Subject: Small tracked robot with an arm for bomb-disposal training

We run a training school for bomb-disposal teams and need 40 small tracked robots a year. A student drives one up to a suspect object by radio, looks at it from several sides, and moves it or aims a disruptor at it. Our own mechanics, with ordinary hand tools, will maintain them.

The arm must pick 4.5 kg off the floor and hold it straight ahead, 600 mm from the arm's shoulder. The gripper must take objects up to 75 mm wide. The arm must also carry and aim our inert disruptor: 3 kg, about 500 mm long, with a plain body 84 mm in diameter over 158 mm. The deck must carry another 15 kg, and our accessories clamp to MIL-STD-1913 rails.

It should drive at 3 km/h on the flat with the arm drawn in, climb stairs and ramps of 40°, and clear 30 mm underneath. With arm, camera head and aerials off, it must stow within 550 x 550 x 200 mm. Ready for work with the disruptor on, it may weigh 28 kg. The arm must come off without tools, so that two people can share the load.

Drivers need a view ahead and behind, and a raised one at least 300 mm above the floor that turns 120° to each side, whatever the arm is doing.

We train outdoors in rain and dust, so please work to IP65. One battery must last a four-hour session of mixed driving and watching. It must be changed without tools and without opening the electronics.

If someone presses stop, or power fails, the arm must hold its load where it is. After a stop the pictures must stay on.

**Design reasoning**

**What tips it over**

The hard case is 4.5 kg held at full stretch by a machine that two people can carry. I budget 12 kg for the base, 5.5 for the arm, 1 for the camera turret and 3.5 for the disruptor with its saddle: 22 kg. I take the arm's own weight as if it all hung at the elbow, which is pessimistic.

The shoulder stands 125 mm ahead of the hull's middle, the elbow 323 mm further on, and the load 320 mm beyond that. The centre of mass then lies 277 mm ahead of the middle: (9 x 448 + 4.5 x 768 - 1 x 140) / 26.5. The front axle is at 165 mm, so on its tracks alone the robot falls on its nose.

Longer tracks would need the axle 112 mm further forward. That makes the base 607 mm long, over the 550 allowed. Moving the arm back instead takes 112 x 26.5 / 13.5 = 220 mm, all of it lost from the reach past the nose. So I add two flippers on the front axle, each with its own small track. Lowered, they touch the floor 231 mm ahead of that axle. About their tips, 52 N m of base and turret hold down 21 N m of arm and load. The same flippers lift the nose onto the first stair.

**Tracks and flippers**

At 28 kg plus the load on 40°, each track needs 32.5 x 9.81 x sin 40° x 0.072 / 2 = 7.4 N m. A 0.16 N m brushless motor, a 26:1 gearhead and an 18 to 44 spur pair make 10.2 N m before losses, and I rate the axis at 8. At 800°/s the cord, at a radius of 72 mm, runs at 1.0 m/s.

The motors are 140 mm long with their brakes, and the hull is 250 mm wide inside, so they can't lie end to end. The right one sits higher and drives through an idle gear.

One cross shaft links both flippers. Separate drives would help on uneven rubble but need a second motor, gearhead and driver. At full stretch the flippers carry what the front axle can't balance, 29 N m. Their drive gives 35 and peaks at 50. The shaft passes through the hollow front axles, so each flipper turns on the wheel's own axis, and a pulley bolted through the wheel drives its track.

All four wheels are the same PA6 moulding. At 160 a year, one mould serves every corner, and the part needs draft from a parting line in its web. Steel bushes carry the screws' clamping force past the nylon. The tracks are natural rubber pressed round an aramid ply, which takes the pull.

**An arm without slack**

The shoulder needs 28.4 N m for the load, 11.1 for the disruptor and 17.4 for the arm: 57 N m. A planetary gearhead with 1° of play would let the fingertips wander 12 mm, so shoulder and elbow get hollow strain wave reducers with their own crossed-roller bearings. Both use the same frameless 0.55 N m motor. Through 160:1 it gives 0.55 x 160 x 0.73 = 64 N m at the shoulder. The elbow needs 14.1 N m for the load and at most 5.6 for the disruptor, which sits 162 mm above its axis. It has 24, and the 4.3 left over would carry 2 kg of forearm at 219 mm.

Spring-applied brakes of 0.6 N m hold 96 N m at the shoulder and 61 at the elbow with the power gone. Yaw sees up to 60 N m of overhang, so on a floor leaning 20° it must turn 20 N m. A 40:1 worm set gives 24 and locks itself. A crossed-roller bearing of 60 x 76 mm carries the tilting load.

The upper arm is a 45 mm aluminium tube. At its bored ends the wall is 1.75 mm, and across the six screw holes there the shoulder's peak of 110 N m makes 55 MPa, and about 140 at the holes' edges; the alloy yields at 170 or more.

The wrist turns endlessly. A load centred 50 mm off its axis asks for 2.2 N m, and it has 5. Its two bearings are 18 mm apart, and the load puts about 500 N on the front one. In the gripper, a screw pulls a bronze crosshead with 750 N. Levers of 15 mm against links of 56 mm turn that into about 100 N at each pad. Holding 44 N then needs a friction of only 0.22. The screw locks itself, so a stop doesn't drop the object.

The disruptor could ride on the deck, but then the whole robot would have to aim it. I clamp it on a rail on top of the forearm, where elbow and shoulder point it and the gripper stays free.

**Hull, power and eyes**

The hull is one tub of 6061 milled from billet. A sheet box would save cutting but adds corner seams to seal and needs a boss welded in for every bearing carrier. Pockets 5 mm deep lighten its 7 mm walls. The 2.5 mm deck closes it on a sponge gasket. Under 15 kg at mid-span, a strip as long as a rail sees 51 MPa. The arm's rear screws pull on a beam between the hull's walls, so they don't bend the deck.

Bumpers, battery bay, flipper frames and covers are sintered PA12: hollow shapes with bosses that at 40 or 80 a year don't repay moulds. The arm's hubs and the gripper's links are milled, most shafts are turned, and sheet parts are laser-cut.

The pack holds 25.2 V x 9.6 Ah = 242 Wh. At an average of 55 W that is 4.4 hours. It slides into a closed sleeve in the right side, between the wheels, onto a floating socket. A capped feed socket on the deck takes a second pack, on a lead that must come with the robot but isn't in the model yet. Both must still be ordered with a key of their own: in the arm's socket the same lead would feed the motors past the stop relays. A diode in each feed keeps one pack from charging the other, so what the tracks give back downhill goes to a brake resistor.

The raised camera sits on its own turret at the rear left, its axis 347 mm up. Pan and tilt share one pivot design of 0.5 N m. A 0.4 kg head on a 40° slope asks the pan for 0.34, and the tilt for less. A tolerance ring slips at 0.7 N m, so a knock spares the gearhead, but the axis must then find its home switch again.

Motors, brakes, reducers, bearings, shaft seals, drivers, radio, computer and cameras are bought. An eight-core cable loops from the deck to the arm's base. From there it runs inside, through the hollow yaw shaft, both joints and the upper tube, so on the arm only that loop can snag. A slip ring feeds the gripper, and a coiled lead outside feeds the head. Pictures and joint counts live on a logic supply that the stop button doesn't cut.

**Building and servicing**

Axle cartridges go into the hull first, then gears, motor plates and the cross shaft, then electronics, bumpers and deck. Both wheels are laid into a slack track and the three go on together. A draw screw at each rear corner tensions it. The arm is built on the bench and held by four thumb screws and a plug. The deck's leads lie in loops, so it lifts with them connected.

**Check against the brief**

- Load of 4.5 kg at 600 mm: met straight ahead with the flippers down; the load's centre is at 643 mm. Sideways it would tip over its track, with 33 N m against at most 27, so the controller stops the arm early.
- Off the floor: met; the shoulder is 259 mm up and the forearm reaches 343.
- Opening of 75 mm: met, 87.
- Disruptor and rails: met; the saddle's 84 mm bore clasps 73 mm of the plain body, the joint torques above include its weight, and the rails have the standard's profile and slots.
- Deck load: met; the 51 MPa above is under a third of the 160 at which the sheet yields.
- 3 km/h: met by calculation with the flippers down, 3.6. With the arm up and loaded the controller holds it far slower.
- 40° climb: to be tested, for torque, grip and balance. Without the deck's load the rated 8 N m leaves only 8% for the tracks' own losses. With it each track needs 10.8 N m, under the peak of 15, so only briefly. Whether that lasts a flight of stairs must be worked out from the motors' heating; if not, they must be larger. How far forward the arm must lean, so that the robot doesn't tip back, is also still to be worked out.
- Clearance: met, 37 mm under the screw heads.
- Stowed size: met, 495 x 483 x 160 mm with the flippers folded back, but the whole turret must be unclamped with a key, and the tail taken off to reach the aerials' nuts.
- 28 kg: met on the 22 kg budget. With catalogue drives and brakes I estimate about 25, to be weighed.
- Arm off without tools: met, by four thumb screws and one plug; on the budget that leaves 9 kg and 13 to carry.
- Hand tools: met for tracks, wheels and deck, which come off with keys. Not shown for bearings, which are pressed in or set on the cross shaft with retaining compound; how to change them without a press has to be worked out.
- Views: met with the arm working ahead, by cameras in nose and tail and one 347 mm up that pans 160° each way; missed when it is laid back over the turret, where it blocks the head. The controller must keep the arm out of the space the head swings through; how far it may still lean back or turn left has to be worked out, and the low pose folded to the rear is lost. Past 133° of pan the head pushes an aerial aside on its spring, and the flippers must stay clear of a head tilted far up.
- Four hours: to be tested.
- Battery change: met by two hand catches and the closed sleeve while the flippers are clear. A flipper folded back blocks the pack, and a flat pack can't raise it. The fresh pack then does so first, through the feed socket: the flippers' motor takes 70 / 25.2 = 2.8 A plus its losses, the logic at most 3, and the socket's fuse allows 7.5. This waits for the lead and its key.
- IP65: to be tested. The foam round the shoulder is the joint I trust least.
- Holding and pictures after a stop: met by brakes, worm, screw and the separate supply; missed at the wrist. Its roll has no brake, so whether the gearhead holds an off-centre load is to be tested. I won't rest a load on that: the roll motor must get a spring-applied brake, and room for it has to be found beside the elbow's drive.

**Blocked head, free wrist**

The model that follows doesn't have the cures for these two yet. Both hold up its release, because the school asked for a view and a held load without exceptions.

design.py (build123d, millimetres) builds the pieces and their assembly, and ends with product, the parts list, where each made piece names the folder of its shop programs. Its other words: bodies: what moves as one, the first standing still; joins: how the copies of a body hold; joints: a tree, each at 0 in the pose drawn; stops: copies that meet at the end of a range; loops: pins that close a linkage; couples: gears, screws, belts and cables; rolls: how it runs on the floor; springs: their two ends; cables: drawn only; order: each copy with the way it comes from, and how far; show: about six seconds of the product at work; along: threaded on before the wire is fixed; carries: the load of its use; yearly: how many are made in a year; spec: the ratings, loads, sizes and flows of such a product; drives: what moves each axis; tools: tool points with their payload. Part 1 of 6:

FILE: design.py
"""Tracked EOD robot with flippers, a four-axis arm with a gripper, and a pan-tilt head.

Sizes are in the robot's own frame: x forward, y to its left, z up. ROBOT turns that into the product's frame.
"""
import functools
import math
from contextlib import contextmanager

from build123d import *


# ---------------------------------------------------------------- pose
FLIPPER_UP, FLIPPER_DOWN = 71, 10.47
ARM_YAW = 18
ARM_LEAN = -5
FOREARM_DIP = 6.5
WRIST_ROLL = 30
LINK_OPEN, LINK_SHUT = 28, -17.5

# ---------------------------------------------------------------- standard parts
PITCH = {2: 0.4, 2.5: 0.45, 3: 0.5, 4: 0.7, 5: 0.8, 6: 1, 8: 1.25, 10: 1.5, 12: 1}
CLEAR = {2: 2.4, 2.5: 2.9, 3: 3.4, 4: 4.5, 5: 5.5, 6: 6.6}
CAP_HEAD = {2: 3.8, 2.5: 4.5, 3: 5.5, 4: 7, 5: 8.5}
BUTTON_HEAD = {2.5: (4.7, 1.4), 3: (5.7, 1.65), 4: (7.6, 2.2), 5: (9.5, 2.75), 6: (10.5, 3.3)}
SUNK_HEAD = 2.24  # ISO 10642: head diameter over thread diameter
BEARINGS = {6805: (25, 37, 7), 6804: (20, 32, 7), 6902: (15, 28, 7), 6802: (15, 24, 5), 608: (8, 22, 7), 6801: (12, 21, 5), 6800: (10, 19, 5), 686: (6, 13, 5)}
CIRCLIPS = {25: (23.9, 3, 1.2, 4.4), 12: (11.5, 1.7, 1, 3.3)}  # DIN 471: groove, width at the back, thickness, height of the lugs
CLIP_ROOM = {25: 34.5, 12: 19.2}  # bores in which they can be opened
KEYS = {8: (20, 4, 3.3, 7), 5: (14, 3, 2.3, 5), 4: (10, 2.5, 1.8, 4), 3: (14, 1.8, 1.4, 3), 2: (8, 1.2, 1, 2)}  # DIN 6885 A: length, depth in the shaft and in the hub, height
LEAD_IN = 0.5
PRESS = 0.02  # a hole that holds a dowel is reamed so much under size
PRINT_PLAY = 0.25  # a side
SEAM = (0.4, 0.3)  # width and depth of a line that the laser engraves
SHAFT_R, SHAFT_BORE_R, SHOULDER_R = 12.5, 8, 14  # the axles and the wrist run in 6805 bearings
SEAT = {number: outside - (0.01 if number in (608, 6802, 6800, 686) else 0.02) for number, (_, outside, _) in BEARINGS.items()}  # M7 for idlers, rotors, ducts and the roll pinion, else N7
LIP_D = 32
MAGNET, HOME_SWITCH = (4, 2), (8, 8, 3)

# ---------------------------------------------------------------- hull
HULL_X, HULL_Y = 208, 132
BELLY, HULL_TOP = 40, 140.5
HULL_WALL, FLOOR = 7, 43
THIN_FLOOR, THIN_END, THIN_FRONT = 42, 60, (102, 198, -36, 76)  # behind the drives, and between their plates
HULL_CORNER = 10.5
BOSS_WALL, BOSS_X, BOSS_TOP = 10, 137, 115  # behind the carriers, so that their screws end blind
PANEL_DEPTH, PANEL_Z, PANEL_END = 5, (43, 129), 128  # pockets in the walls' outsides
GASKET, GASKET_T = 1, 1.2  # as squeezed, and as cut
DECK_GASKET_T, DECK_LAND = 1.5, (13, 4.8)  # the deck's gasket is of closed-cell EPDM sponge; a land at each screw sets its squeeze
DECK_T = 2.5
DECK = HULL_TOP + GASKET + DECK_T
DECK_TONGUE, DECK_FIELD, DECK_KNOB = (-226, 78), (-158, -40, -118, -80), (-174, -114)  # a seam marks the field; the knob holds an accessory
RIM_X, RIM_Y = HULL_X - HULL_WALL / 2, HULL_Y - HULL_WALL / 2
DECK_SCREWS = [(x, s * RIM_Y) for x in (-190, -114, -38, 38, 114, 190) for s in (1, -1)] + [(s * RIM_X, y) for y in (-100, 0, 100) for s in (1, -1)]
BUMPER_SCREWS = [(y, 132) for y in (-128, -42, 42, 128)] + [(-128, 60), (128, 60)]
BUMPER_SEAT, SKID_SCREW = 3, (0, 48)
BEAM, BEAM_BOSS, BEAM_SCREW_Z = (5, 22), 12, 134  # thickness and depth of the beam under the arm
BEAM_HOLES = (10, 30, 50)  # they lighten it between the thumb screws, where it takes no shear
PORT_Y, EYE_PORT, PORT_Z, GROMMET_D = 60, -40, 100, 10  # cable ways through the end walls
VENT_Y = 10
PORTS = {1: [-EYE_PORT], -1: [-PORT_Y, EYE_PORT, PORT_Y]}
NOSE_X, TAIL_X, EYE_Z = 222, -250, 101
WINDOW = (90, 40, 2)
LAMP_Y, LAMP = 63, (10, 32)
CAMERA_SIDE, CAMERA_DEPTH, LENS_D, CAMERA_SCREW = 30, 9, 14, 11.5
FACE_WALL = 3
ANTENNA_AT, ANTENNA_LEAN = (-232, 95, 143), -3.5
ARM_SOCKET, MAIN_SWITCH, STOP_BUTTON, TURRET_SOCKET = (-190, -28), (-190, 0), (-190, 28), (-60, 100)
FEED_SOCKET = (0, 100)  # for a fresh pack on a lead, when a flipper blocks a flat one

# Battery, which slides into a closed bay in the right side
PACK_X, PACK_Z, PACK_R = 60, (48, 92), 6
PACK_FACE, PACK_END, PACK_WALL, CELLS_LENGTH = -190, -28, 2.2, 145
PACK_FLANGE = (92.5, 42, 136, 4)  # half length, bottom, top, thickness
PACK_WAIST = 86  # passes the wheels and the flipper's belt
PACK_SCREWS = [(s * x, z) for x, z in ((78, 119), (87, 116), (78, 52)) for s in (1, -1)]
PACK_MID, PACK_TOP = sum(PACK_Z) / 2, PACK_Z[1] + 2
BAY_PLAY, BAY_WALL, BAY_END = 0.3, 1.8, -25.5
BAY_FACE = HULL_Y + GASKET + PACK_FLANGE[3]
PACK_PLUG, PLUG_TIP, SOCKET_BACK = (24, 10), -14, -6
GAUGE = (112, 40, 1)
CATCH_X, CATCH_PAD, CATCH_Z, CATCH_LIFT = 44, (24, 24), (101, 130), 4
CATCH_LUG, CATCH_T, CATCH_COVER = 3, 5, (68, 98, 136, 2)  # the cover's half length, bottom, top and wall
CATCH_BACK = BAY_FACE + CATCH_LUG
CATCH_SPRING, CATCH_WIRE = (4, 118), 0.45  # outside diameter, and the height of its seat
CATCH_SPRING_LENGTH = CATCH_Z[1] + CATCH_LIFT - CATCH_SPRING[1]
CATCH_SCREWS = [(s * 63, 103) for s in (1, -1)] + [(s * 20, 131) for s in (1, -1)]

# Electronics on the floor
DRIVERS = [(82, y) for y in (-42, 16, 74)]
DRIVER_SIZE, COMPUTER_SIZE, RADIO_SIZE = (34, 56, 16), (100, 70, 22), (80, 54, 14)
COMPUTER_AT, RADIO_AT = (-126, -55), (-126, 55)
JOINT_DRIVER_SIZE, OUTLET, OUTLET_H = (40, 30, 10), 7, 5  # each lead ends in a keyed outlet on its unit's top
DRIVER_OUTLETS = {"supply": (-10, -16), "motor": (-10, 0), "encoder": (-10, 16)}
JOINT_DRIVER_OUTLETS = {"supply": (0, -8), "motor": (0, 8)}
COMPUTER_OUTLETS = {"supply": (42, 27), "turret": (26, 27), "radio": (6, 27), "arm": (-34, 27), "nose": (36, 15), "tail": (-24, 15)}
RADIO_OUTLETS = {"supply": (32, 7), "computer": (6, -19), "left": (-24, 5), "right": (-34, -21)}
POWER_BOARD, POWER_AT, SPACER = (130, 84), (-10, 70), 10
RESISTOR_AT, RESISTOR_SIZE, RESISTOR_HOLE = (44, -4), (16, 21, 5), 5  # the brake resistor; its hole lies so far from its end
JOINT_BOARD = (60, 40)
BOARD_T, BOARD_INSET, BOARD_R = 1.6, 4, 2
POWER_PORTS = {"battery": (-18, -33), "left": (49.5, -26.5), "right": (49.5, 0), "flippers": (49.5, 26.5), "arm": (16, -33), "turret": (32, 33), "resistor": (34, -33), "feed": (-30, 33),
               "computer": (-57, -18), "radio": (-57, -3), "switch": (-57, 10), "stop": (-57, 22)}
DRIVER_PLUG_PEG = (2.3, 10.9)  # its two 3 mm pegs, from the middle of a driver's plug
JOINT_PORTS = {"in": (-24, 0), "out": (24, 0), "driver": (-14.5, -14), "motor 2": (0, -15.5), "motor 3": (12, -15.5),
               "encoder 1": (-15, 16), "encoder 2": (-5, 16), "encoder 3": (5, 16), "camera": (15, 16), "accessory": (-10, 7.5)}

# ---------------------------------------------------------------- running gear; z runs outward from the robot's middle plane
AXLE_X, AXLE_Z = 165, 80
WHEEL_R, TRACK_T, CLEAT = 71, 4, 5
TRACK_Z, WHEEL_Z = (140, 200), (142, 199)
TRACK_ROWS = [(140, 154), (176, 200)]
WHEEL_TEETH, TRACK_TEETH, CLEATS = 24, 59, 25
TRACK_TOOTH = (8, 5, 4)  # base, tip, height
CORD, CORD_COVER = (0.7, 1.3), 1.5  # the ply, from a belt's inner face, and the rubber over its outer edge
WHEEL_WEB = (172, 176)
WHEEL_SPLIT, DRAFT = 174.5, 0.6  # the mould's parting, and degrees from it
RIB, RIB_PAIRS, RIB_SPREAD = 2.7, 8, 9
SPIGOT_R = 18
FLANGE_Z, FLANGE_R, BOLT_R = 165, 30.5, 25.5
PEG_R, PEG_D = 42, 16.6
PILOT_R, CARRIER_R, CARRIER_FLANGE, CARRIER_END = 22, 41, 137, 164
CARRIER_SCREW, TENSION = (21, 28.5), 2.5  # a draw screw slides each rear carrier by TENSION each way
DRAW_Z, DRAW_LUG, DRAW_BLOCK, DRAW_BOLTS = 136.5, (9, 140.5), (8, 28), (-10, 10)  # its level; the lug's width and top; the block's width and height, and its screws
DRAW_X = DRAW_BLOCK[0] / 2 - HULL_X
KEY_WAY_R, KEY_WAY_D = 35.8, 6  # a hexagon key reaches those screws through the wheel
O_RING, O_GROOVE = (56, 2), (2.7, 1.5)  # bore and cord; width and depth
INNER_BEARING, OUTER_BEARING, AXLE_SEAL = 125, 151.5, 160
BUSH_D, BUSH_BORE, BUSH_FLANGE = 6, 4.2, (8, 1)  # steel bushes take the load of the screws in wheels and pulleys
CROSS_R, CROSS_WALL, CROSS_END, CROSS_SEAL, CROSS_BEARING = 7.5, 2.5, 219, 186, 192
CROSS_PLAY, CROSS_PLUG = 0.03, (200, 206)  # it slides through its bearings; the plugs lie inboard of the hubs' pins

# Spur drives
MODULE, GEAR_TEETH, PINION_TEETH, BACKLASH = 1.5, 44, 18, 0.12
CENTRES = MODULE * (GEAR_TEETH + PINION_TEETH) / 2
GEAR_Z, GEAR_W, GEAR_WEB, GEAR_RIM_R = 106, 10, 3, 28.5
TRACK_HUB_R, FLIPPER_HUB_R = 17.5, 13
# The track motors overlap in length, so the right one lies higher and drives through an idle gear.
TRACK_MOTOR_ANGLE, FLIPPER_MOTOR_ANGLE, IDLE_ANGLE, RIGHT_MOTOR_ANGLE = 196, 134, 185, 125
IDLE_TEETH, IDLE_Z, IDLE_BEARING = 24, (6.5, 15.5), 7.5  # levels are from the motor's face
IDLE_CENTRES = [MODULE * (IDLE_TEETH + teeth) / 2 for teeth in (GEAR_TEETH, PINION_TEETH)]
TRACK_MOTOR_Y, TRACK_PLATE_T, FLIPPER_MOTOR_Y, PLATE_T = 100, 5, -44, 8
# Radius; lengths of gearhead, motor and brake; pilot; shaft and its length; bolt circle's radius and thread
TRACK_UNIT = {"r": 16, "lengths": (41, 74, 25), "pilot": 16, "shaft": (8, 22), "bolts": (13, 3)}
FLIPPER_UNIT = {"r": 21, "lengths": (83, 27, 20), "pilot": 28, "shaft": (12, 28), "bolts": (17.5, 4)}
PINION_Z, FLIPPER_PINION_Z = (5.5, 16.5, 23), (9, 20, 28)  # teeth, hub and end
GEAR_PIN, GEAR_FIT = 11.5, 0.02
FOOT, FOOT_SCREWS, FOOT_DOWELS = (20.5, 26, 7), [(-15.5, -16), (15.5, -16), (0, -5)], [(-15.5, -5), (15.5, -5)]  # half length, depth, height
CENTRE_FEET, CENTRE_DOWELS = (-14, 26), (-4, 16)  # from the axle
CENTRE_TIE = 132  # the centre plate is screwed to the front wall at this height
CAP_POSTS, CAP_SPIGOT, CAP_Z, CAP_SEAT = (23, 70), (7, 2.5), (21, 29), 4  # radius and angle of its two posts; their spigots' diameter and length

# Flippers
FLIPPER, PULLEY_R, IDLER_R = 235, 72, 29
BELT_Z, BELT_T, BELT_CLEAT = (206, 238), 3, 2.5
BELT_ROWS = [(206, 219), (225, 238)]
PULLEY_TEETH, BELT_TEETH = 38, 67
BELT_TOOTH = (5.5, 3.5, 3)
PULLEY_Z, PULLEY_WEB = (202, 228), 205.5
FRAME_Z, FRAME_SPLIT, DISC_Z = (207, 237), 222, 229
HUB_AF, HUB_PLAY, HUB_END, HUB_PIN, WASHER_Z, WASHER_T = 24, 0.05, 232, 213, 236, 2
BOSS_R, BOSS_FLANGE_R, BOSS_Z, BOSS_BOLT_R = 16, 28.5, (210, 217, 221), 23  # the metal boss on that hexagon
FRAME_SCREWS = [(x, s * y) for x, y in ((82, 29), (141, 21), (189, 19)) for s in (1, -1)]
FRAME_SEAT = 11
IDLER_ARM = (152, 11, 8)  # start, half width, thickness
IDLER_PEG, TAKE_UP = 170, 3  # two jack screws slide the arm so far each way
JACK_Y, JACK_NUT, JACK_LENGTH = 7.5, 141, 16

# ---------------------------------------------------------------- rails: MIL-STD-1913
RAIL_H, RAIL_SLOT, RAIL_PITCH, SLOT_DEPTH = 9.3, 5.23, 10, 3
RAIL_SIDE = [(8, 0), (10.6, -2.6), (10.6, -3.2), (7.8, -6), (7.8, -RAIL_H)]
LONG_RAIL, LONG_SLOTS, LONG_SCREWS = 175, 16, (-82.5, -30, 30, 82.5)
SHORT_RAIL, SHORT_SLOTS, SHORT_SCREWS = 105, 7, (-45, 45)
RAIL_SEAT = 4.3
DECK_RAIL = (-84.5, 58)
CLAMP_X, CLAMP_H, CLAMP_SCREW, CLAMP_BOLTS = 14, 18, 4.5, [(-8, 5.5), (8, 5.5)]  # the bolts stand on the middle of its top
JAW_FACE, JAW_BACK, JAW_LEDGE, CLAMP_HOOK = -10.6, -19, 12, 13.8

# ---------------------------------------------------------------- yaw drive; z is its axis, 0 the case's face
SLEW = (60, 76, 8)  # crossed-roller bearing
WORM_Y, WHEEL_PITCH_R, WHEEL_ROOM, WORM_RATIO = -33, 25, 27.5, 40
CASE_X, CASE_LUG, CASE_BACK, WORM_Z, WORM_WALL = 30, 35, -31, -19, 12
CASE_FLANGE_R, CASE_FLANGE_T, CASE_EAR_R, CASE_EARS = 41, 10, 44.5, (-90, -6, 60, 124, 190)
OUT_FLANGE_R, OUT_FLANGE_T, OUT_BOLT_R, OUT_PILOT_R, OUT_BORE_R = 32, 6, 22, 11, 6
LID_T, SHAFT_END = 3, -39
WORM_BEARING, WORM_SHOULDER = (10, 19, 18), 13.5  # NX 10: needles, and a ball race for the thrust
WORM_SPAN = WORM_SHOULDER + WORM_BEARING[2]
ADAPTER_T, ADAPTER_SCREW = 7, 14
YAW_UNIT = {"r": 16, "lengths": (36, 19), "pilot": 16, "shaft": (6, 18), "bolts": (13, 3)}
ARM_MOTOR_R, ARM_MOTOR_SCREW, ARM_MOTOR_SHAFT, ROLL_MOTOR_LENGTH = 11, 8.5, 6, 80
ENCODER_T, ENCODER_SCREW = 4.5, 23

# ---------------------------------------------------------------- shoulder and elbow drives; z = 0 is the reducer's input face
# Strain wave units with their own crossed rollers: outer ring, circular spline, length, and the two bolt circles' radii
SHOULDER_GEAR = {"ring": 45, "spline": 35, "length": 28.5, "ring bolts": 42, "spline bolts": 31, "teeth": 25.4, "ratio": 160}  # size 20
ELBOW_GEAR = {"ring": 40, "spline": 29.5, "length": 18.5, "ring bolts": 37, "spline bolts": 26, "teeth": 21.6, "ratio": 101}  # size 17, flat
ELBOW_RING_T, GEAR_PILOT_R, WAVE_Z = 14.5, 22, (2.5, 12)
CAN_R, CAN_FLANGE_R, CAN_FLANGE_T, CAN_END, CAN_LID, CAN_SCREW = 28, 40, 5, -41, -33, -37
STATOR, ROTOR = (33, 50, -32, -9), (20, 32, -28, -13)  # bore, outside, from, to
ROTOR_R, ROTOR_BORE_R, ROTOR_FLAT, ROTOR_BEARINGS = 7.5, 5.75, 6.8, (-7, -38)
BRAKE_R, BRAKE_T, BRAKE_SCREW_R = 24, 14, 21
BRAKE_END = CAN_END - BRAKE_T
LEAD_WAY, LEAD_R, LEAD_Z = (20, 9), 22, -39  # the stator's leads leave its rear face by a slot in lid and can: its inner radius and width
# The duct leads the cable through the rotor and turns the encoder. A flange holds it in the hub, and a bearing behind the encoder's ring.
DUCT_R, DUCT_BORE_R, DUCT_FIT = 5.25, 4, 10  # flange, ring and bearing have the bore DUCT_FIT
DUCT_RING = (BRAKE_END - ENCODER_T, BRAKE_END - 0.3)
DUCT_BEARING, DUCT_END, DUCT_SET_SCREW = DUCT_RING[0] - 5.5, DUCT_RING[0] - 6.5, sum(DUCT_RING) / 2
DUCT_FLANGE, DUCT_PILOT_R, DUCT_SCREWS = (13.5, 2), 7, [(0, 10.5), (0, -10.5)]  # the flange's radius and thickness
DUCT_PLATE, DUCT_WINDOWS = DUCT_RING[0] - 2, (9, 17.5, (10, 50, 130, 170, 250, 290))  # the carrier's back; its windows' diameter, radius and angles
NUT_PLATE = (8, 3)  # width and thickness

# ---------------------------------------------------------------- arm
YAW_X = 105
ARM_PLATE, ARM_PLATE_T = (4, 197, 85), 4
ARM_KNOBS = [(x, y) for x in (15, 186) for y in (-73, 73)]
PLINTH, PLINTH_Z, PLINTH_WALL, PLINTH_ROOF = (8, 186, 55), (DECK + ARM_PLATE_T + GASKET, 206), 2.5, 204
PLINTH_LUG, SLEW_BOSS_R, SLEW_Z, SLEW_LIP = (9, 10), 50, 198, 2  # the rear lug's length and height
PLINTH_FEET, PLINTH_SCREWS = [(x, s * y) for x, y in ((3.5, 34), (171, 45.5)) for s in (1, -1)], [(127, s * 50) for s in (1, -1)]
PLINTH_SOCKET, PLINTH_BOARD, PLINTH_DRIVER = (-28, 180), (160, 0), (42, -22)
TABLE_Z, TABLE_PAD, TABLE_CUP = (209, 211.5), 218, (26.5, 203)
COVER, COVER_Z, COVER_R, COVER_BEVEL, COVER_WALL = (77, 68), (210, 304), 12, 8, 2.6
COVER_SCREW_Z, FOAM_T = 216, 2
COVER_SCREWS = [((x, -1), (0, -1)) for x in (-55, -20, 20, 55)] + [((1, y), (1, 0)) for y in (-48, 0, 48)] + [((-1, y), (-1, 0)) for y in (-48, 0)] + [((-55, 1), (0, 1))]
COVER_BOSS, COVER_TOP_SCREW = (-38, 243), (20, 55.5)
EYE_PLATE, EYE_PLATE_Z, EYE_SCREWS, EYE_LAMP = (66, 64, 9), 258, (28, 27), 23
TABLE_BOARD, TABLE_DRIVER, BOARD_SEAT = (10, -42), (-50, 22), 222
SHOULDER = (20, 64, 259)
STAND_T, STAND_R, STAND_FOOT, STAND_SCREWS = 7, 36, (41, 32, 7), [(s * 35, z) for s in (1, -1) for z in (-19, -27.5)]  # the shoulder's bracket
STAND_APRON = 10  # its two aprons end so far from the axis, where they grow thin
UPPER_ARM = 323
HUB_R, HUB_Z, HUB_WALL, HUB_FLOOR, HUB_CAP = 47, (6, 53), 2, 4, 1.5
HUB_SCREW_R = 42.5
TUBE_D, TUBE_WALL, TUBE_Z, TUBE_SEAT, TUBE_SPIGOT, TUBE_SCREW, SPIGOT_BORE = 45, 2, 29.5, 48, 20, 60, 31
HUB_WAY = (39, 2 * DUCT_BORE_R)  # height and diameter of the cable's way into the tube, which a bush lines
TUBE_LENGTH, TUBE_SOCKET = UPPER_ARM - 2 * TUBE_SEAT, 41.5

# Forearm; x from the elbow, whose axis crosses the middle of its section
FOREARM_X, FOREARM_Y, FOREARM_Z, FOREARM_R, FOREARM_WALL = (-79, 121), 43, (-41, 26), 9, 3
PLUG_PLAY = FOREARM_WALL + 0.25  # from the tube's outside to what goes into it
FOREARM_MID, FOREARM_H = sum(FOREARM_Z) / 2, FOREARM_Z[1] - FOREARM_Z[0]
END_SCREW_X, END_SCREW_Z, TOP_SCREW_Y = (-74, 114), (8, -24), 27
FOREARM_DRIVER, FOREARM_SEAM = (56, 16), (-7.5, 1.5, 0.4)  # the seam's height, width and depth
TOP_RAIL_X, SIDE_RAIL = 22.5, (-14, -15)
REAR_PLUG, REAR_BOARD = -69, -66
ROLL_Z = -3
BLOCK_X, WRIST_FACE = (109, 119), 142.5
WRIST_SCREWS = [(s * y, FOREARM_MID + t * z) for y, z in ((34, 23), (13, 26)) for s in (1, -1) for t in (1, -1)]
WRIST_DOWELS = [(27, -21), (-27, -21)]
WRIST_BLANKS, WRIST_RING = [(s * 38.5, FOREARM_MID) for s in (1, -1)], (43, 46, 0.6)  # two screws blank its accessory threads; the groove round the neck
ROLL_MODULE, ROLL_TEETH, ROLL_PINION_TEETH = 1, 38, 17
ROLL_CENTRES = ROLL_MODULE * (ROLL_TEETH + ROLL_PINION_TEETH) / 2
ROLL_BEARINGS, ROLL_GEAR_X, ROLL_TAIL, ROLL_MAGNET = (112, 130), (120.5, 128.5), 104, 107
ROLL_MOTOR_SEAT, ROLL_MOTOR_TIP = 6, ROLL_BEARINGS[1] + BEARINGS[686][2]  # its screws' counterbores, and the end of its shaft, which runs in the cap
HOLDER_X, HOLDER_SCREWS = 97, [(24, ROLL_Z + 9), (24, ROLL_Z - 1)]

# Gripper; x from the elbow
SLEEVE_X, SLEEVE_R, SLEEVE_SEAT_R, SLEEVE_SOCKET, SLEEVE_SCREW, CHEEK_END = 175, 21, 16, 185, 180, 240
NECK_R, NECK_SCREW, LINK_PINS = 17, 163, (22, 34)
PALM_X, PALM_Z, PALM_SLOT, PALM_WALL, PALM_SCREW = 196, 11.5, 8, 6, 15
RING_SEAT_R, RING_SEAT_END = 8.5, ROLL_TAIL + 6  # for the slip ring's rotor
GRIP_MOTOR_X, GRIP_MOTOR_LENGTH, GRIP_GEARHEAD = 192, 72, 40
GRIP_BORE, GEARHEAD_BORE, SPINDLE_WAY = 16.2, 22.2, 7
PIVOT_X, INNER_Y, OUTER_Y, LINK = 228, 27, 43.5, 56
LINK_R, LINK_Z, TONGUE_Z = 6.25, 7.8, 3.8
LEVER, LEVER_ANGLE, LEVER_Z, DRIVE_LINK, EAR_Y = 15, -96.5, 2.8, 13, 13.4
FINGER, FINGER_FACE, FINGER_Z, PAD_T, PAD_X = 62, -6.8, 9, 3, 12
PAD_SUNK = 1.2  # the screws' heads lie so far under the face
PAD_SCREWS = [(x, s * z) for x, z in ((18, 4.5), (35, 3.8), (52, 2.8)) for s in (1, -1)]

# Disruptor and its saddle; x from the elbow
SADDLE_X, SADDLE_Y, SADDLE_R, SADDLE_EAR, SADDLE_SWELL = (-14, 59), 44, 50, 54, 60
SADDLE_CLAMP = TOP_RAIL_X - RAIL_PITCH / 2
SADDLE_PLATE, SADDLE_RECESS = (52, 56, 6), 4  # the plate lies so deep in the saddle's underside
SADDLE_FLOOR, SADDLE_WALL, SADDLE_BAND, SADDLE_FEET = 6.5, 4.5, 19, (19, 21)
DISRUPTOR_Z, DISRUPTOR_R = 155, 42
SADDLE_SCREWS = [(x, s * 48.5) for x in (3, 45) for s in (1, -1)]
SADDLE_SPLIT, SADDLE_GAP, SADDLE_LEDGE = DISRUPTOR_Z + 8, 1.5, DISRUPTOR_Z + 25

# ---------------------------------------------------------------- turret
TURRET_CLAMP = DECK_RAIL[0] - 6.5 * RAIL_PITCH
TURRET_FLOOR, TURRET_FLOOR_T = DECK + RAIL_H + CLAMP_H, 4
BOX, BOX_Z, BOX_BEVEL, BOX_WALL = (-203, -80, 58, 172), (TURRET_FLOOR + TURRET_FLOOR_T, 221), 8, 2
BOX_SCREWS = [(x, y) for x in (BOX[0] + 6.5, BOX[1] - 6.5) for y in (BOX[2] + 6.5, BOX[3] - 6.5)]
BOX_BOARD, BOX_LEAD, BOX_GLAND, BOX_FRONT = (-165, 95), (112, 206), (-112, 100), 3  # the front wall holds a thread
PAN_AT = (-150, 142)
PIVOT_WALL, PIVOT_NECK, PIVOT_FLATS, PIVOT_AF, PIVOT_TAIL = 6, 6.6, 3, 10, -14.7
CLUTCH, CLUTCH_SEAT, CLUTCH_TORQUE = (5, 6, 8), 9, 0.7  # a tolerance ring between motor and spindle slips before the gearhead's 0.8 N m
PIVOT_DEPTH, PIVOT_SCREW, PIVOT_MOTOR_SCREW = 18, 16, 6.2
PAN_PLATE, PAN_KNOB, PAN_WASHER = (70, 52, 6), 28, (50, 15, 0.5)
BRACKET_T, BRACKET_W, BRACKET_Y, BRACKET_BEND, BRACKET_ELBOW = 6, 27, 24, 9, 50
TILT_AT = (111, 126)  # forward of and above the box's top
TILT_CAP, TILT_BOSS, TILT_SCREW = (22, 27, 3.5), (13, 1.5), 9.5
HEAD_R, HEAD_X, HEAD_WALL, HEAD_PAD, WINDOW_R, HEAD_WINDOW_T = 44, (-72, 26), 2.5, 39, 48, 3
HEAD_LEAD, HEAD_SCREWS, HEAD_LID_T = (-12, -31), [(0, 37), (0, -37)], 3
PAN_RANGE, TILT_RANGE, HOME_R = (-160, 160), (-45, 90), 21  # each has a home switch at the low end of its range
BAND_W, BRACKET_SEAM = 21, 57
HEAD_BOSS = (15, 47, 2)  # radius, length and wall


# ================================================================ sketches and features
SIDE, END = Plane.XZ, Plane.YZ  # SIDE looks toward -y, END toward +x
UP, DOWN, FORE, AFT, LEFT, RIGHT = (0, 0, 1), (0, 0, -1), (1, 0, 0), (-1, 0, 0), (0, 1, 0), (0, -1, 0)
CUT, KEEP = Mode.SUBTRACT, Mode.INTERSECT
HOLES = []  # the hole table of the piece last built; the machine programs read it


def polar(r, angle):
    return (r * math.cos(math.radians(angle)), r * math.sin(math.radians(angle)))


def ring_of(r, count, start=0):
    return [polar(r, start + 360 * k / count) for k in range(count)]


def corners(x, y, about=(0, 0)):
    return [(about[0] + s * x, about[1] + t * y) for s in (1, -1) for t in (1, -1)]


def mirrored(points):
    """Half an outline, and its image across the first axis."""
    return points + [(p[0], -p[1], *p[2:]) for p in reversed(points) if p[1]]


def at_x(x, points):
    return [(x, y, z) for y, z in points]


def at_y(y, points):
    return [(x, y, z) for x, z in points]


def at_z(z, points):
    return [(x, y, z) for x, y in points]


def outline(points):
    """A polygon; a third number in a corner is its radius."""
    area = sum(a[0] * b[1] - b[0] * a[1] for a, b in zip(points, points[1:] + points[:1]))
    with BuildSketch() as sketch:
        Polygon(*[p[:2] for p in (points if area > 0 else points[::-1])], align=None)
        for x, y, radius in (p for p in points if len(p) == 3):
            fillet(sketch.vertices().sort_by_distance((x, y, 0))[0], radius)
    return sketch.sketch


def rect(x0, x1, y0, y1, radius=0):
    with BuildSketch() as sketch:
        with Locations(((x0 + x1) / 2, (y0 + y1) / 2)):
            RectangleRounded(abs(x1 - x0), abs(y1 - y0), radius) if radius else Rectangle(abs(x1 - x0), abs(y1 - y0))
    return sketch.sketch


def oblong(width, height, radius=0, at=(0, 0)):
    return rect(at[0] - width / 2, at[0] + width / 2, at[1] - height / 2, at[1] + height / 2, radius)


def bevelled(x0, x1, y0, y1, bevel):
    with BuildSketch() as sketch:
        add(rect(x0, x1, y0, y1))
        chamfer(sketch.vertices(), bevel)
    return sketch.sketch


def discs(d, points=((0, 0),), bore=0):
    with BuildSketch() as sketch:
        with Locations(*points):
            Circle(d / 2)
            if bore:
                Circle(bore / 2, mode=CUT)
    return sketch.sketch


def slot(a, b, width):
    with BuildSketch() as sketch:
        SlotCenterPoint(((a[0] + b[0]) / 2, (a[1] + b[1]) / 2), b, width)
    return sketch.sketch


def bowed_slot(points, width):
    """Along the arc through three points."""
    with BuildSketch() as sketch:
        with BuildLine(mode=Mode.PRIVATE) as arc:
            ThreePointArc(*points)
        SlotArc(arc.wire(), width)
    return sketch.sketch


def hexagon(across_flats, points=((0, 0),)):
    with BuildSketch() as sketch:
        with Locations(*points):
            RegularPolygon(across_flats / 2, 6, major_radius=False, rotation=30)
    return sketch.sketch


def around(shape, count, start=0):
    """A polar pattern of a sketch."""
    with BuildSketch() as sketch:
        with PolarLocations(0, count, start):
            add(shape)
    return sketch.sketch


def blended(shape, radius, hollow=False):
    """The sketch with a radius in each sharp corner, or in the hollow ones only."""
    def sharp(vertex):
        edges = [e for e in shape.edges() if e.distance_to(vertex) < 1e-4]
        ways = [e.tangent_at(0) if (e @ 0 - Vector(vertex)).length < 1e-4 else -e.tangent_at(1) for e in edges]
        if len(ways) != 2 or ways[0].cross(ways[1]).length < 0.02:
            return False
        return not hollow or shape.distance_to(Vector(vertex) + 0.05 * (ways[0] + ways[1]).normalized()) > 1e-6

    with BuildSketch() as sketch:
        add(shape)
        fillet([v for v in sketch.vertices() if sharp(v)], radius)
    return sketch.sketch


def inset(shape, amount):
    with BuildSketch() as sketch:
        add(shape)
        offset(amount=-amount, kind=Kind.INTERSECTION if amount > 0 else Kind.ARC)
    return sketch.sketch


def loop(r0, r1, length):
    """The outline round two circles, the second at x = length."""
    turn = 90 - math.degrees(math.asin((r0 - r1) / length))
    (ax, ay), (bx, by) = polar(r0, turn), polar(r1, turn)
    with BuildSketch() as sketch:
        with BuildLine():
            ThreePointArc((ax, ay), (-r0, 0), (ax, -ay))
            Line((ax, -ay), (length + bx, -by))
            ThreePointArc((length + bx, -by), (length + r1, 0), (length + bx, by))
            Line((length + bx, by), (ax, ay))
        make_face()
    return sketch.sketch


def spur(module, teeth):
    """Involute teeth of 20 degrees, the first on +x."""
    pitch_r = module * teeth / 2
    base_r, tip_r, root_r = pitch_r * math.cos(math.radians(20)), pitch_r + module, pitch_r - 1.25 * module

    def involute(r):
        pressure = math.acos(min(base_r / r, 1))
        return math.tan(pressure) - pressure

    def half(r):
        return math.degrees((math.pi * module - BACKLASH) / 4 / pitch_r + involute(pitch_r) - involute(r))

    foot_r = max(base_r, root_r + 0.3 * module)
    flank = (foot_r, (foot_r + tip_r) / 2, tip_r)
    root = half(foot_r) + math.degrees(0.2 * module / root_r)
    with BuildSketch() as sketch:
        with BuildLine():
            for k in range(teeth):
                mid, following = 360 * k / teeth, 360 * (k + 1) / teeth
                ThreePointArc(*[polar(r, mid - half(r)) for r in flank])
                Line(polar(tip_r, mid - half(tip_r)), polar(tip_r, mid + half(tip_r)))
                ThreePointArc(*[polar(r, mid + half(r)) for r in reversed(flank)])
                Polyline(polar(foot_r, mid + half(foot_r)), polar(root_r, mid + root), polar(root_r, following - root), polar(foot_r, following - half(foot_r)))
        make_face()
    return sketch.sketch


def pad(sketch, start, end, plane=Plane.XY, mode=Mode.ADD):
    """Extrudes a sketch between two levels of a plane."""
    extrude(plane.offset(min(start, end)) * sketch, amount=abs(end - start), dir=plane.z_dir, mode=mode)


def pocket(sketch, start, end, plane=Plane.XY):
    pad(sketch, start, end, plane, CUT)


def broken(profile):
    """A turned profile (r, z); a third number in a corner is its chamfer."""
    points = []
    for k, (r, z, *size) in enumerate(profile):
        for other in (profile[k - 1], profile[(k + 1) % len(profile)]) if size else ():
            share = size[0] / math.dist((r, z), other[:2])
            points.append((r + share * (other[0] - r), z + share * (other[1] - z)))
        points += [] if size else [(r, z)]
    return points


def turned(profile, plane=Plane.XY, mode=Mode.ADD):
    """Revolves a profile (r, z) about a plane's normal."""
    section = Plane(plane.origin, x_dir=plane.x_dir, z_dir=-plane.y_dir) * outline(broken(profile))
    revolve(section, axis=Axis(plane.origin, plane.z_dir), mode=mode)


def hole_pattern(kind, points, up, d, depth, blind=False, sink=0, seat=None):
    """Holes that open toward up. sink: a countersink's diameter; seat: a counterbore's diameter and depth."""
    core = d - PITCH[d] if kind == "tap" else round(d - 0.19, 1) if kind == "ream" else d
    drilled = depth + (3 * PITCH[d] if kind == "tap" and blind else 0)
    wall = [(d / 2, 0)]
    if sink:
        wall = [(sink / 2, 0), (d / 2, (d - sink) / 2)]
    if seat:
        wall = [(seat[0] / 2, 0), (seat[0] / 2, -seat[1]), (d / 2, -seat[1])]
    wall.append((d / 2, -depth))
    if drilled > depth:
        wall += [(core / 2, -depth), (core / 2, -drilled)]
    tip = core / 2 * math.tan(math.radians(31)) if blind and kind != "bore" else 0
    with BuildPart(mode=Mode.PRIVATE) as tool:
        turned([(0, 0), *wall, (0, -drilled - tip)])
    add([tool.part.moved(Location(Plane(p, z_dir=up))) for p in points], mode=CUT)
    HOLES.extend({"kind": kind, "at": tuple(p), "up": tuple(up), "d": d, "core": core, "depth": depth, "drilled": drilled, "blind": blind, "sink": sink, "seat": seat} for p in points)


def holes(points, up, d, depth, blind=False):
    hole_pattern("drill", points, up, d, depth, blind)


def screw_holes(points, up, m, depth, sunk=False, seat=0):
    """Clearance holes: plain, countersunk, or counterbored seat deep."""
    hole_pattern("drill", points, up, CLEAR[m], depth, sink=SUNK_HEAD * m * sunk, seat=(math.ceil(2 * CAP_HEAD[m] + 1) / 2, seat) if seat else None)


def tapped(points, up, m, depth, blind=True):
    hole_pattern("tap", points, up, m, depth, blind)


def reamed(points, up, d, depth, blind=False):
    hole_pattern("ream", points, up, d, depth, blind)


def bored(point, up, d, depth, blind=True):
    """A fine-bored seat with a lead-in."""
    hole_pattern("bore", [point], up, d, depth, blind, sink=d + 2 * LEAD_IN)


def magnet_seat(point, up):
    holes([point], up, MAGNET[0] + 0.1, MAGNET[1], blind=True)


def unit_bolts(unit):
    return ring_of(unit["bolts"][0], 4, 45)


def key_seat(width, middle, plane=Plane.XY):
    """The seat of a DIN 6885 key in a hollow shaft that runs along the plane's normal."""
    length, depth, *_ = KEYS[width]
    reach = (length - width) / 2
    pocket(slot((0, middle - reach), (0, middle + reach), width), SHAFT_R - depth, SHAFT_R + 1, Plane(plane.origin, x_dir=plane.y_dir, z_dir=plane.x_dir))


def keyway(width, bore_r):
    return rect(0, bore_r + KEYS[width][2], -width / 2, width / 2)


def clip_groove(d, face):
    """Profile corners of a DIN 471 groove that ends at face, going up the shaft."""
    groove, _, thickness, _ = CIRCLIPS[d]
    return [(d / 2, face - thickness - 0.1), (groove / 2, face - thickness - 0.1), (groove / 2, face), (d / 2, face)]


def board_holes(size, about=(0, 0), turn=False):
    x, y = size[::-1] if turn else size
    return corners(x / 2 - BOARD_INSET, y / 2 - BOARD_INSET, about)


def feet(size, about=(0, 0)):
    """The two fixing holes under a potted module."""
    x, y = (size[0] / 2 - 6, 0) if size[0] > size[1] else (0, size[1] / 2 - 6)
    return [(about[0] + s * x, about[1] + s * y) for s in (1, -1)]


# ================================================================ hull
FLIPPER_MOTOR, IDLE_GEAR = polar(CENTRES, FLIPPER_MOTOR_ANGLE), polar(IDLE_CENTRES[0], IDLE_ANGLE)  # from the front axle
TRACK_MOTORS = {1: polar(CENTRES, TRACK_MOTOR_ANGLE), -1: tuple(a + b for a, b in zip(IDLE_GEAR, polar(IDLE_CENTRES[1], RIGHT_MOTOR_ANGLE)))}
FOOT_X = {1: TRACK_MOTORS[1][0], -1: IDLE_GEAR[0]}
CENTRE_Y = FLIPPER_MOTOR_Y - PLATE_T / 2
CENTRE_SCREWS, CENTRE_PINS = ([(AXLE_X + x, CENTRE_Y) for x in places] for places in (CENTRE_FEET, CENTRE_DOWELS))
MODULE_SCREWS = [p for size, at in [*((DRIVER_SIZE, d) for d in DRIVERS), (COMPUTER_SIZE, COMPUTER_AT), (RADIO_SIZE, RADIO_AT)] for p in feet(size, at)]
BEAM_X, REAR_KNOBS, FRONT_KNOBS = ARM_KNOBS[0][0], ARM_KNOBS[:2], ARM_KNOBS[2:]
RAIL_NUTS = [(DECK_RAIL[0] + x, s * DECK_RAIL[1]) for x in LONG_SCREWS for s in (1, -1)]
CAMERA_SCREWS = [(0, CAMERA_SCREW), (0, -CAMERA_SCREW)]


def under_foot(side, points):
    """Where a motor plate's holes lie in the floor."""
    return [(AXLE_X + FOOT_X[side] + x, side * (TRACK_MOTOR_Y + z)) for x, z in points]


def hull_room():
    return oblong(2 * (HULL_X - HULL_WALL), 2 * (HULL_Y - HULL_WALL), HULL_CORNER)


def hull_well():
    """The room's lower part."""
    x, y, boss = HULL_X - HULL_WALL, HULL_Y - HULL_WALL, HULL_Y - BOSS_WALL
    quarter = [(x, boss, HULL_CORNER), (BOSS_X, boss), (BOSS_X - 8, y, HULL_CORNER)]
    return outline(mirrored(quarter + [(-u, *rest) for u, *rest in reversed(quarter)]))


def deck_lands(more=0):
    """On the outer side of the rim, so that the gasket runs on inside them."""
    along, across = DECK_LAND[0] / 2 + more, DECK_LAND[1] + more
    with BuildSketch() as lands:
        for x, y in DECK_SCREWS:
            if abs(y) == RIM_Y:
                add(rect(x - along, x + along, math.copysign(HULL_Y - across, y), math.copysign(HULL_Y + more, y)))
            else:
                add(rect(math.copysign(HULL_X - across, x), math.copysign(HULL_X + more, x), y - along, y + along))
    return lands.sketch


def pack_section(less=0):
    return rect(less - PACK_X, PACK_X - less, PACK_Z[0] + less, PACK_Z[1] - less, PACK_R - less)


def pack_opening():
    return pack_section(-BAY_PLAY - BAY_WALL - 0.4)


def side_panel(start, way):
    """From start toward one end, where it runs on over the carrier."""
    low, high = PANEL_Z
    return outline([(way * x, z, 6.2) for x, z in ((start, low), (PANEL_END, low), (PANEL_END, 116.5), (197, 116.5), (197, high), (start, high))])


def end_panel(boss):
    """The front one leaves a boss for the skid's screw."""
    low, high = PANEL_Z[0], PANEL_Z[1] - 1
    half = [(119, high, 8), (119, low, 8)] + ([(9, low, 6.2), (4, SKID_SCREW[1] + 5)] if boss else [])
    return outline(half + [(-y, *rest) for y, *rest in reversed(half)])


def make_hull():
    """A tub milled from billet, lightened from outside. Every screw that passes its floor or a wall has an O-ring under its head, which isn't drawn"""
    with BuildPart() as part:
        pad(oblong(2 * HULL_X, 2 * HULL_Y), BELLY, HULL_TOP)
        pad(deck_lands(), HULL_TOP, HULL_TOP + GASKET)
        pocket(hull_room(), BOSS_TOP, HULL_TOP)
        pocket(hull_well(), FLOOR, BOSS_TOP)
        pocket(rect(BOSS_WALL - HULL_X, THIN_END, BOSS_WALL - HULL_Y, HULL_Y - BOSS_WALL, HULL_CORNER) + rect(*THIN_FRONT, HULL_CORNER), THIN_FLOOR, FLOOR)
        pocket(pack_opening(), HULL_Y - HULL_WALL, HULL_Y, SIDE)
        pocket(rect(-70, 70, 99, PANEL_Z[1], 8) + [side_panel(97, s) for s in (1, -1)], HULL_Y - PANEL_DEPTH, HULL_Y, SIDE)
        pocket(side_panel(-20, 1) + side_panel(-20, -1), -HULL_Y, PANEL_DEPTH - HULL_Y, SIDE)
        for s in (1, -1):
            pocket(end_panel(boss=s > 0), s * (HULL_X - PANEL_DEPTH), s * HULL_X, END)
            holes([(s * (HULL_X - PANEL_DEPTH), y, PORT_Z) for y in PORTS[s]], (s, 0, 0), GROMMET_D, HULL_WALL - PANEL_DEPTH)
            tapped(at_x(s * HULL_X, [p for p in BUMPER_SCREWS if abs(p[0]) > 100]), (s, 0, 0), 3, 7)
            tapped(at_x(s * HULL_X, [p for p in BUMPER_SCREWS if abs(p[0]) < 100]), (s, 0, 0), 3, 3.8)
            bored((AXLE_X, s * HULL_Y, AXLE_Z), (0, s, 0), 2 * PILOT_R, BOSS_WALL, blind=False)
            pocket(slot((-AXLE_X - TENSION, AXLE_Z), (-AXLE_X + TENSION, AXLE_Z), 2 * PILOT_R + 0.1), s * (HULL_Y - BOSS_WALL), s * HULL_Y, SIDE)
            screw_holes([(BEAM_X, s * HULL_Y, BEAM_SCREW_Z)], (0, s, 0), 4, HULL_WALL, sunk=True)
            tapped([(DRAW_X, s * HULL_Y, AXLE_Z + z) for z in DRAW_BOLTS], (0, s, 0), 3, 6.5)
            for x in (AXLE_X, -AXLE_X):
                tapped(at_y(s * HULL_Y, corners(*CARRIER_SCREW, (x, AXLE_Z))), (0, s, 0), 4, 6.1)
        tapped([(HULL_X, *SKID_SCREW)], FORE, 3, 3.8)
        holes([(PANEL_DEPTH - HULL_X, VENT_Y, PORT_Z)], AFT, 5, HULL_WALL - PANEL_DEPTH)
        screw_holes([(HULL_X, CENTRE_Y, CENTRE_TIE)], FORE, 4, HULL_WALL, sunk=True)
        tapped(at_y(-HULL_Y, PACK_SCREWS), RIGHT, 4, HULL_WALL, blind=False)
        hole_pattern("tap", at_z(HULL_TOP + GASKET, DECK_SCREWS), UP, 3, 8.5, blind=True, seat=(3.5, GASKET))
        screw_holes(at_z(BELLY, CENTRE_SCREWS), DOWN, 5, FLOOR - BELLY)
        screw_holes(at_z(BELLY, under_foot(1, FOOT_SCREWS) + under_foot(-1, FOOT_SCREWS)), DOWN, 4, FLOOR - BELLY)
        reamed(at_z(BELLY, under_foot(1, FOOT_DOWELS) + under_foot(-1, FOOT_DOWELS) + CENTRE_PINS), DOWN, 4 - PRESS, FLOOR - BELLY)
        screw_holes(at_z(BELLY, MODULE_SCREWS + board_holes(POWER_BOARD, POWER_AT) + [RESISTOR_AT]), DOWN, 3, FLOOR - BELLY)
    return part.part


def deck_outline():
    end, half = DECK_TONGUE
    return outline(mirrored([(HULL_X, HULL_Y, 2), (-HULL_X, HULL_Y, 2), (-HULL_X, half + 10), (end, half - 8)]))


def make_deck():
    with BuildPart() as part:
        pad(deck_outline(), 0, DECK_T)
        screw_holes(at_z(DECK_T, DECK_SCREWS), UP, 3, DECK_T, sunk=True)
        holes(at_z(DECK_T, RAIL_NUTS), UP, 4.2, DECK_T)  # M3 clinch nuts
        tapped(at_z(DECK_T, [ARM_SOCKET, MAIN_SWITCH, STOP_BUTTON, TURRET_SOCKET, FEED_SOCKET]), UP, 12, DECK_T, blind=False)
        holes(at_z(DECK_T, FRONT_KNOBS + [DECK_KNOB]), UP, 6.4, DECK_T)  # M5 clinch nuts
        pocket(inset(rect(*DECK_FIELD, 3), -SEAM[0] / 2) - inset(rect(*DECK_FIELD, 3), SEAM[0] / 2), DECK_T - SEAM[1], DECK_T)
        screw_holes(at_z(DECK_T, REAR_KNOBS), UP, 5, DECK_T)
    return part.part

def make_deck_beam():
    """Takes the pull of the arm's rear thumb screws into the hull's walls. The deck lies on it, on gasket compound."""
    (thick, deep), half, top = BEAM, HULL_Y - HULL_WALL - 0.05, DECK - DECK_T
    knob_y, web, boss = REAR_KNOBS[1][1], thick / 2, BEAM_BOSS / 2
    quarter = [(knob_y - 14, web, 8), (knob_y - 5, boss, 4), (knob_y + 5, boss, 4), (knob_y + 14, web, 8), (half - 22, web, 8), (half - 16, 4.5, 4), (half, 4.5)]
    with BuildPart() as part:
        pad(outline([(x, y, *r) for y, x, *r in mirrored([(-y, *rest) for y, *rest in reversed(quarter)] + quarter)]), top - deep, top)
        for s in (1, -1):
            tapped([(0, s * half, BEAM_SCREW_Z)], (0, s, 0), 4, 10.5)
        tapped([(0, y, top) for _, y in REAR_KNOBS], UP, 5, 11)
        holes([(web, s * y, top - deep / 2) for y in BEAM_HOLES for s in (1, -1)], FORE, 12, thick)
    return part.part


def make_deck_gasket():
    """Squeezed by a third, which takes so little force that the deck stays flat between its screws."""
    with BuildPart() as part:
        pad(oblong(2 * HULL_X, 2 * HULL_Y, 2) - hull_room() - deck_lands(0.2), 0, DECK_GASKET_T)
    return part.part


def eye(face, way):
    """Window recess, lens hole and lamp slots in a bumper's face."""
    wall = face - way * (WINDOW[2] + FACE_WALL)
    pocket(oblong(WINDOW[0] + 2 * PRINT_PLAY, WINDOW[1] + 2 * PRINT_PLAY, 2, (0, EYE_Z)), face, face - way * WINDOW[2], END)
    pocket(discs(LENS_D + 1, [(0, EYE_Z)]), face, wall, END)
    for s in (1, -1):
        pocket(oblong(*LAMP, 2, (s * LAMP_Y, EYE_Z)), face, wall, END)
    screw_holes([(face - way * WINDOW[2], y, EYE_Z + z) for y, z in CAMERA_SCREWS], (way, 0, 0), 3, FACE_WALL, sunk=True)
    pocket(discs(CLEAR[3], BUMPER_SCREWS), way * HULL_X, face, END)
    pocket(discs(6.4, BUMPER_SCREWS), way * (HULL_X + BUMPER_SEAT), face, END)


def make_nose():
    """Lamps and window stand in a raised panel, between a ledge at the top and a skid at the bottom."""
    flat_y, end_x, top, wall, field = 86, 214, DECK - 2, 2.5, NOSE_X - 1.5
    side = outline([(HULL_X, BELLY), (211, BELLY + 1), (215, 53), (217, 55), (field, 73), (field, 125), (215, top), (HULL_X, top)])
    with BuildPart() as part:
        pad(side, -HULL_Y, HULL_Y, SIDE)
        pad(outline(mirrored([(field, flat_y), (end_x, HULL_Y), (HULL_X, HULL_Y)])), BELLY, top, mode=KEEP)
        loft([END.offset(field) * rect(-82, 82, 75, 125), END.offset(NOSE_X) * rect(-76, 76, 77, 123.5)])
        pad(rect(-flat_y, flat_y, 46, 52, 1), HULL_X, 215.5, END)
        pocket((inset(side, wall) + rect(HULL_X, HULL_X + 3, 48, 126)) & rect(0, 300, 0, 126), -flat_y, flat_y, SIDE)
        pocket(rect(-76, 76, 77, 123), HULL_X, NOSE_X - WINDOW[2] - FACE_WALL, END)
        pad(rect(-72, 72, 78, 124), NOSE_X - WINDOW[2] - FACE_WALL, field, END)
        for s in (1, -1):
            pocket(rect(s * 90, s * 122, 56, 75, 3), HULL_X, HULL_X + 4, END)
        eye(NOSE_X, 1)
        for s in (1, -1):  # a frame round each lamp
            pocket(oblong(LAMP[0] + 7, LAMP[1] + 7, 3, (s * LAMP_Y, EYE_Z)), NOSE_X - 0.8, NOSE_X, END)
        for x, z in ((219, 127.5), (218, 64)):  # seams along the ledge and the skid
            pocket(rect(x, NOSE_X, z - 0.5, z + 0.5), -HULL_Y, HULL_Y, SIDE)
        pad(discs(10, [SKID_SCREW]), HULL_X, HULL_X + BUMPER_SEAT, END)
        screw_holes([(NOSE_X, *SKID_SCREW)], FORE, 3, NOSE_X - HULL_X, seat=NOSE_X - HULL_X - BUMPER_SEAT)
        for y, height in ((-96, 38), (-108, 28), (-119, 18)):  # grille
            pocket(bowed_slot([(y - 1, EYE_Z - height / 2), (y + 1, EYE_Z), (y - 1, EYE_Z + height / 2)], 3), HULL_X + 4, NOSE_X, END)
        pocket(rect(93, 123, 79, 122, 3), HULL_X + 5, NOSE_X, END)
        for y in (101, 108, 115):
            pad(oblong(2, 30, at=(y, EYE_Z)), HULL_X + 5, HULL_X + 6.5, END)
    return part.part


def antenna_foot(side):
    x, y, z = ANTENNA_AT
    return Pos(x, side * y, z) * Rot(0, ANTENNA_LEAN, 0)


def make_tail():
    """Carries the antennas and the rear camera from behind."""
    top, wall = HULL_TOP, 2.5
    side = outline([(-HULL_X, 50), (-HULL_X, top), (TAIL_X + 3, top), (TAIL_X, top - 3), (TAIL_X, 74), (-228, 50)])
    plan = outline(mirrored([(-HULL_X, HULL_Y), (-236, HULL_Y), (TAIL_X, HULL_Y - 14)]))
    with BuildPart(mode=Mode.PRIVATE) as room:
        pad(inset(side, wall) + rect(-HULL_X - 5, -HULL_X, 50 + wall, top - wall), -HULL_Y, HULL_Y, SIDE)
        pad(inset(plan, wall) + rect(-HULL_X - 5, -HULL_X, wall - HULL_Y, HULL_Y - wall), BELLY, top, mode=KEEP)
    with BuildPart() as part:
        pad(side, -HULL_Y, HULL_Y, SIDE)
        pad(plan, BELLY, top, mode=KEEP)
        add(room.part, mode=CUT)
        for y, z in (p for p in BUMPER_SCREWS if abs(p[0]) > 100):
            pad(rect(y - math.copysign(6, y), y + math.copysign(3, y), z - 6, z + 6), -HULL_X - BUMPER_SEAT - (12 if z < EYE_Z else 25), -HULL_X, END)
        pad(rect(-72, 72, 78, 124), TAIL_X + wall, TAIL_X + WINDOW[2] + FACE_WALL, END)
        pad(discs(11, [p for p in BUMPER_SCREWS if abs(p[0]) < 100]) + oblong(4, 4, at=(42, 137)) + oblong(4, 4, at=(-42, 137)), TAIL_X + wall, -HULL_X, END)
        for s in (1, -1):
            pad(discs(26), -8, 0, Plane(antenna_foot(s)))
            pocket(discs(10.4), -8, 0, Plane(antenna_foot(s)))
        eye(TAIL_X, -1)
    return part.part


def make_window():
    with BuildPart() as part:
        pad(oblong(*WINDOW[:2], 2), 0, WINDOW[2])
    return part.part


def pack_flange():
    half, bottom, top, _ = PACK_FLANGE
    side = [(PACK_WAIST, bottom, 8), (PACK_WAIST, 100), (half, 112, 4), (half, top, 10)]
    return outline(side + [(-x, *rest) for x, *rest in reversed(side)])


def make_battery_bay():
    """A closed sleeve that guides the pack onto its socket, so that changing it doesn't open the hull."""
    back, (half, low, top, _) = HULL_Y + GASKET, CATCH_COVER
    with BuildPart() as part:
        pad(pack_section(-BAY_PLAY - BAY_WALL), -BAY_END - 2.5, back, SIDE)
        pad(pack_flange(), back, BAY_FACE, SIDE)
        pad(rect(-half, half, low, top, 3), BAY_FACE, CATCH_BACK, SIDE)
        for s in (1, -1):
            pad(blended(pack_flange() & rect(s * (half + 3), s * 100, 0, 200), 3), BAY_FACE, BAY_FACE + 1.5, SIDE)
        pocket(pack_section(-BAY_PLAY), -BAY_END, BAY_FACE, SIDE)
        loft([SIDE.offset(BAY_FACE - 2) * pack_section(-BAY_PLAY), SIDE.offset(BAY_FACE) * pack_section(-BAY_PLAY - 1)], mode=CUT)
        pocket(oblong(32.5, 18.5, 2, (0, PACK_MID)), -BAY_END - 2.5, -BAY_END, SIDE)
        pocket(discs(4, CATCH_SCREWS), CATCH_BACK - 5, CATCH_BACK, SIDE)
        screw_holes(at_y(-BAY_FACE - 1.5, PACK_SCREWS), RIGHT, 4, PACK_FLANGE[3] + 1.5)
    return part.part


def make_battery_case():
    """The two lugs on its top snap behind the catches."""
    with BuildPart() as part:
        pad(pack_section(), -PACK_END, BAY_FACE, SIDE)
        pad(rect(-PACK_X - 2, PACK_X + 2, PACK_Z[0] - 2, PACK_TOP, 3), BAY_FACE, -PACK_FACE, SIDE)
        chamfer(part.faces().sort_by(Axis.Y)[0].edges(), 1)
        for s in (1, -1):
            pad(outline([(-BAY_FACE, PACK_TOP), (-BAY_FACE - 1.5, PACK_TOP + CATCH_LUG), (-CATCH_BACK, PACK_TOP + CATCH_LUG), (-CATCH_BACK, PACK_TOP)]), s * CATCH_X - 8, s * CATCH_X + 8, END)
        pocket(pack_section(PACK_WALL), -PACK_END, -PACK_FACE - PACK_WALL, SIDE)
        pocket(oblong(GAUGE[0] + 2 * PRINT_PLAY, GAUGE[1] + 2 * PRINT_PLAY, 2, (0, PACK_MID)), -PACK_FACE - GAUGE[2], -PACK_FACE, SIDE)
        pocket(discs(3, [(0, PACK_MID)]), -PACK_FACE - PACK_WALL, -PACK_FACE, SIDE)
    return part.part


def catch_slider(more=0):
    """Seen from the side, about its own middle; the tongue hangs from it."""
    return rect(-CATCH_PAD[0] / 2 - 2 - more, CATCH_PAD[0] / 2 + 2 + more, *CATCH_Z)


def make_battery_catch():
    """Pushed up, it lets the pack go. The pack's lug lifts it by a ramp of 35 degrees on the way in behind its pad."""
    back, front = CATCH_BACK + PRINT_PLAY, CATCH_BACK + PRINT_PLAY + CATCH_T
    tip, (spring_d, seat) = PACK_TOP + PRINT_PLAY, CATCH_SPRING
    with BuildPart() as part:
        pad(catch_slider(), back, front, SIDE)
        pad(outline([(-back, CATCH_Z[0]), (-back, tip), (-back - 0.8, tip), (-front, tip + (CATCH_T - 0.8) * math.tan(math.radians(35))), (-front, CATCH_Z[0])]), -7, 7, END)
        pad(oblong(*CATCH_PAD, 1.5, (0, CATCH_Z[0] + 1 + CATCH_PAD[1] / 2)), front, front + CATCH_COVER[3] + 1.5, SIDE)
        pocket(rect(-spring_d / 2 - 0.3, spring_d / 2 + 0.3, seat, CATCH_Z[1]), back, front - 0.6, SIDE)
    return part.part


def make_catch_cover():
    """Guides the two catches and stops them at both ends."""
    (half, low, top, wall), inside = CATCH_COVER, CATCH_BACK + CATCH_T + 2 * PRINT_PLAY
    with BuildPart() as part:
        pad(rect(-half, half, low, top, 3), CATCH_BACK, inside + wall, SIDE)
        pocket(rect(-26, 26, low + 2, 126, 2), CATCH_BACK, inside, SIDE)
        pocket(rect(-25, 25, low + 3, 125, 2), inside + wall - 0.6, inside + wall, SIDE)
        for x in (CATCH_X, -CATCH_X):
            pocket(Pos(x, 0) * (catch_slider(PRINT_PLAY) + Pos(0, CATCH_LIFT) * catch_slider(PRINT_PLAY) + rect(-7.3, 7.3, low, CATCH_Z[1])), CATCH_BACK, inside, SIDE)
            pocket(oblong(CATCH_PAD[0] + 1, CATCH_PAD[1] + CATCH_LIFT + 1, 1.5, (x, CATCH_Z[0] + 1 + (CATCH_PAD[1] + CATCH_LIFT) / 2)), inside, inside + wall, SIDE)
        screw_holes(at_y(-inside - wall, CATCH_SCREWS), RIGHT, 3, inside + wall - CATCH_BACK, seat=3.5)
    return part.part


def make_catch_spring():
    with BuildPart() as part:
        pad(discs(CATCH_SPRING[0], bore=CATCH_SPRING[0] - 2 * CATCH_WIRE), 0, CATCH_SPRING_LENGTH)
    return part.part
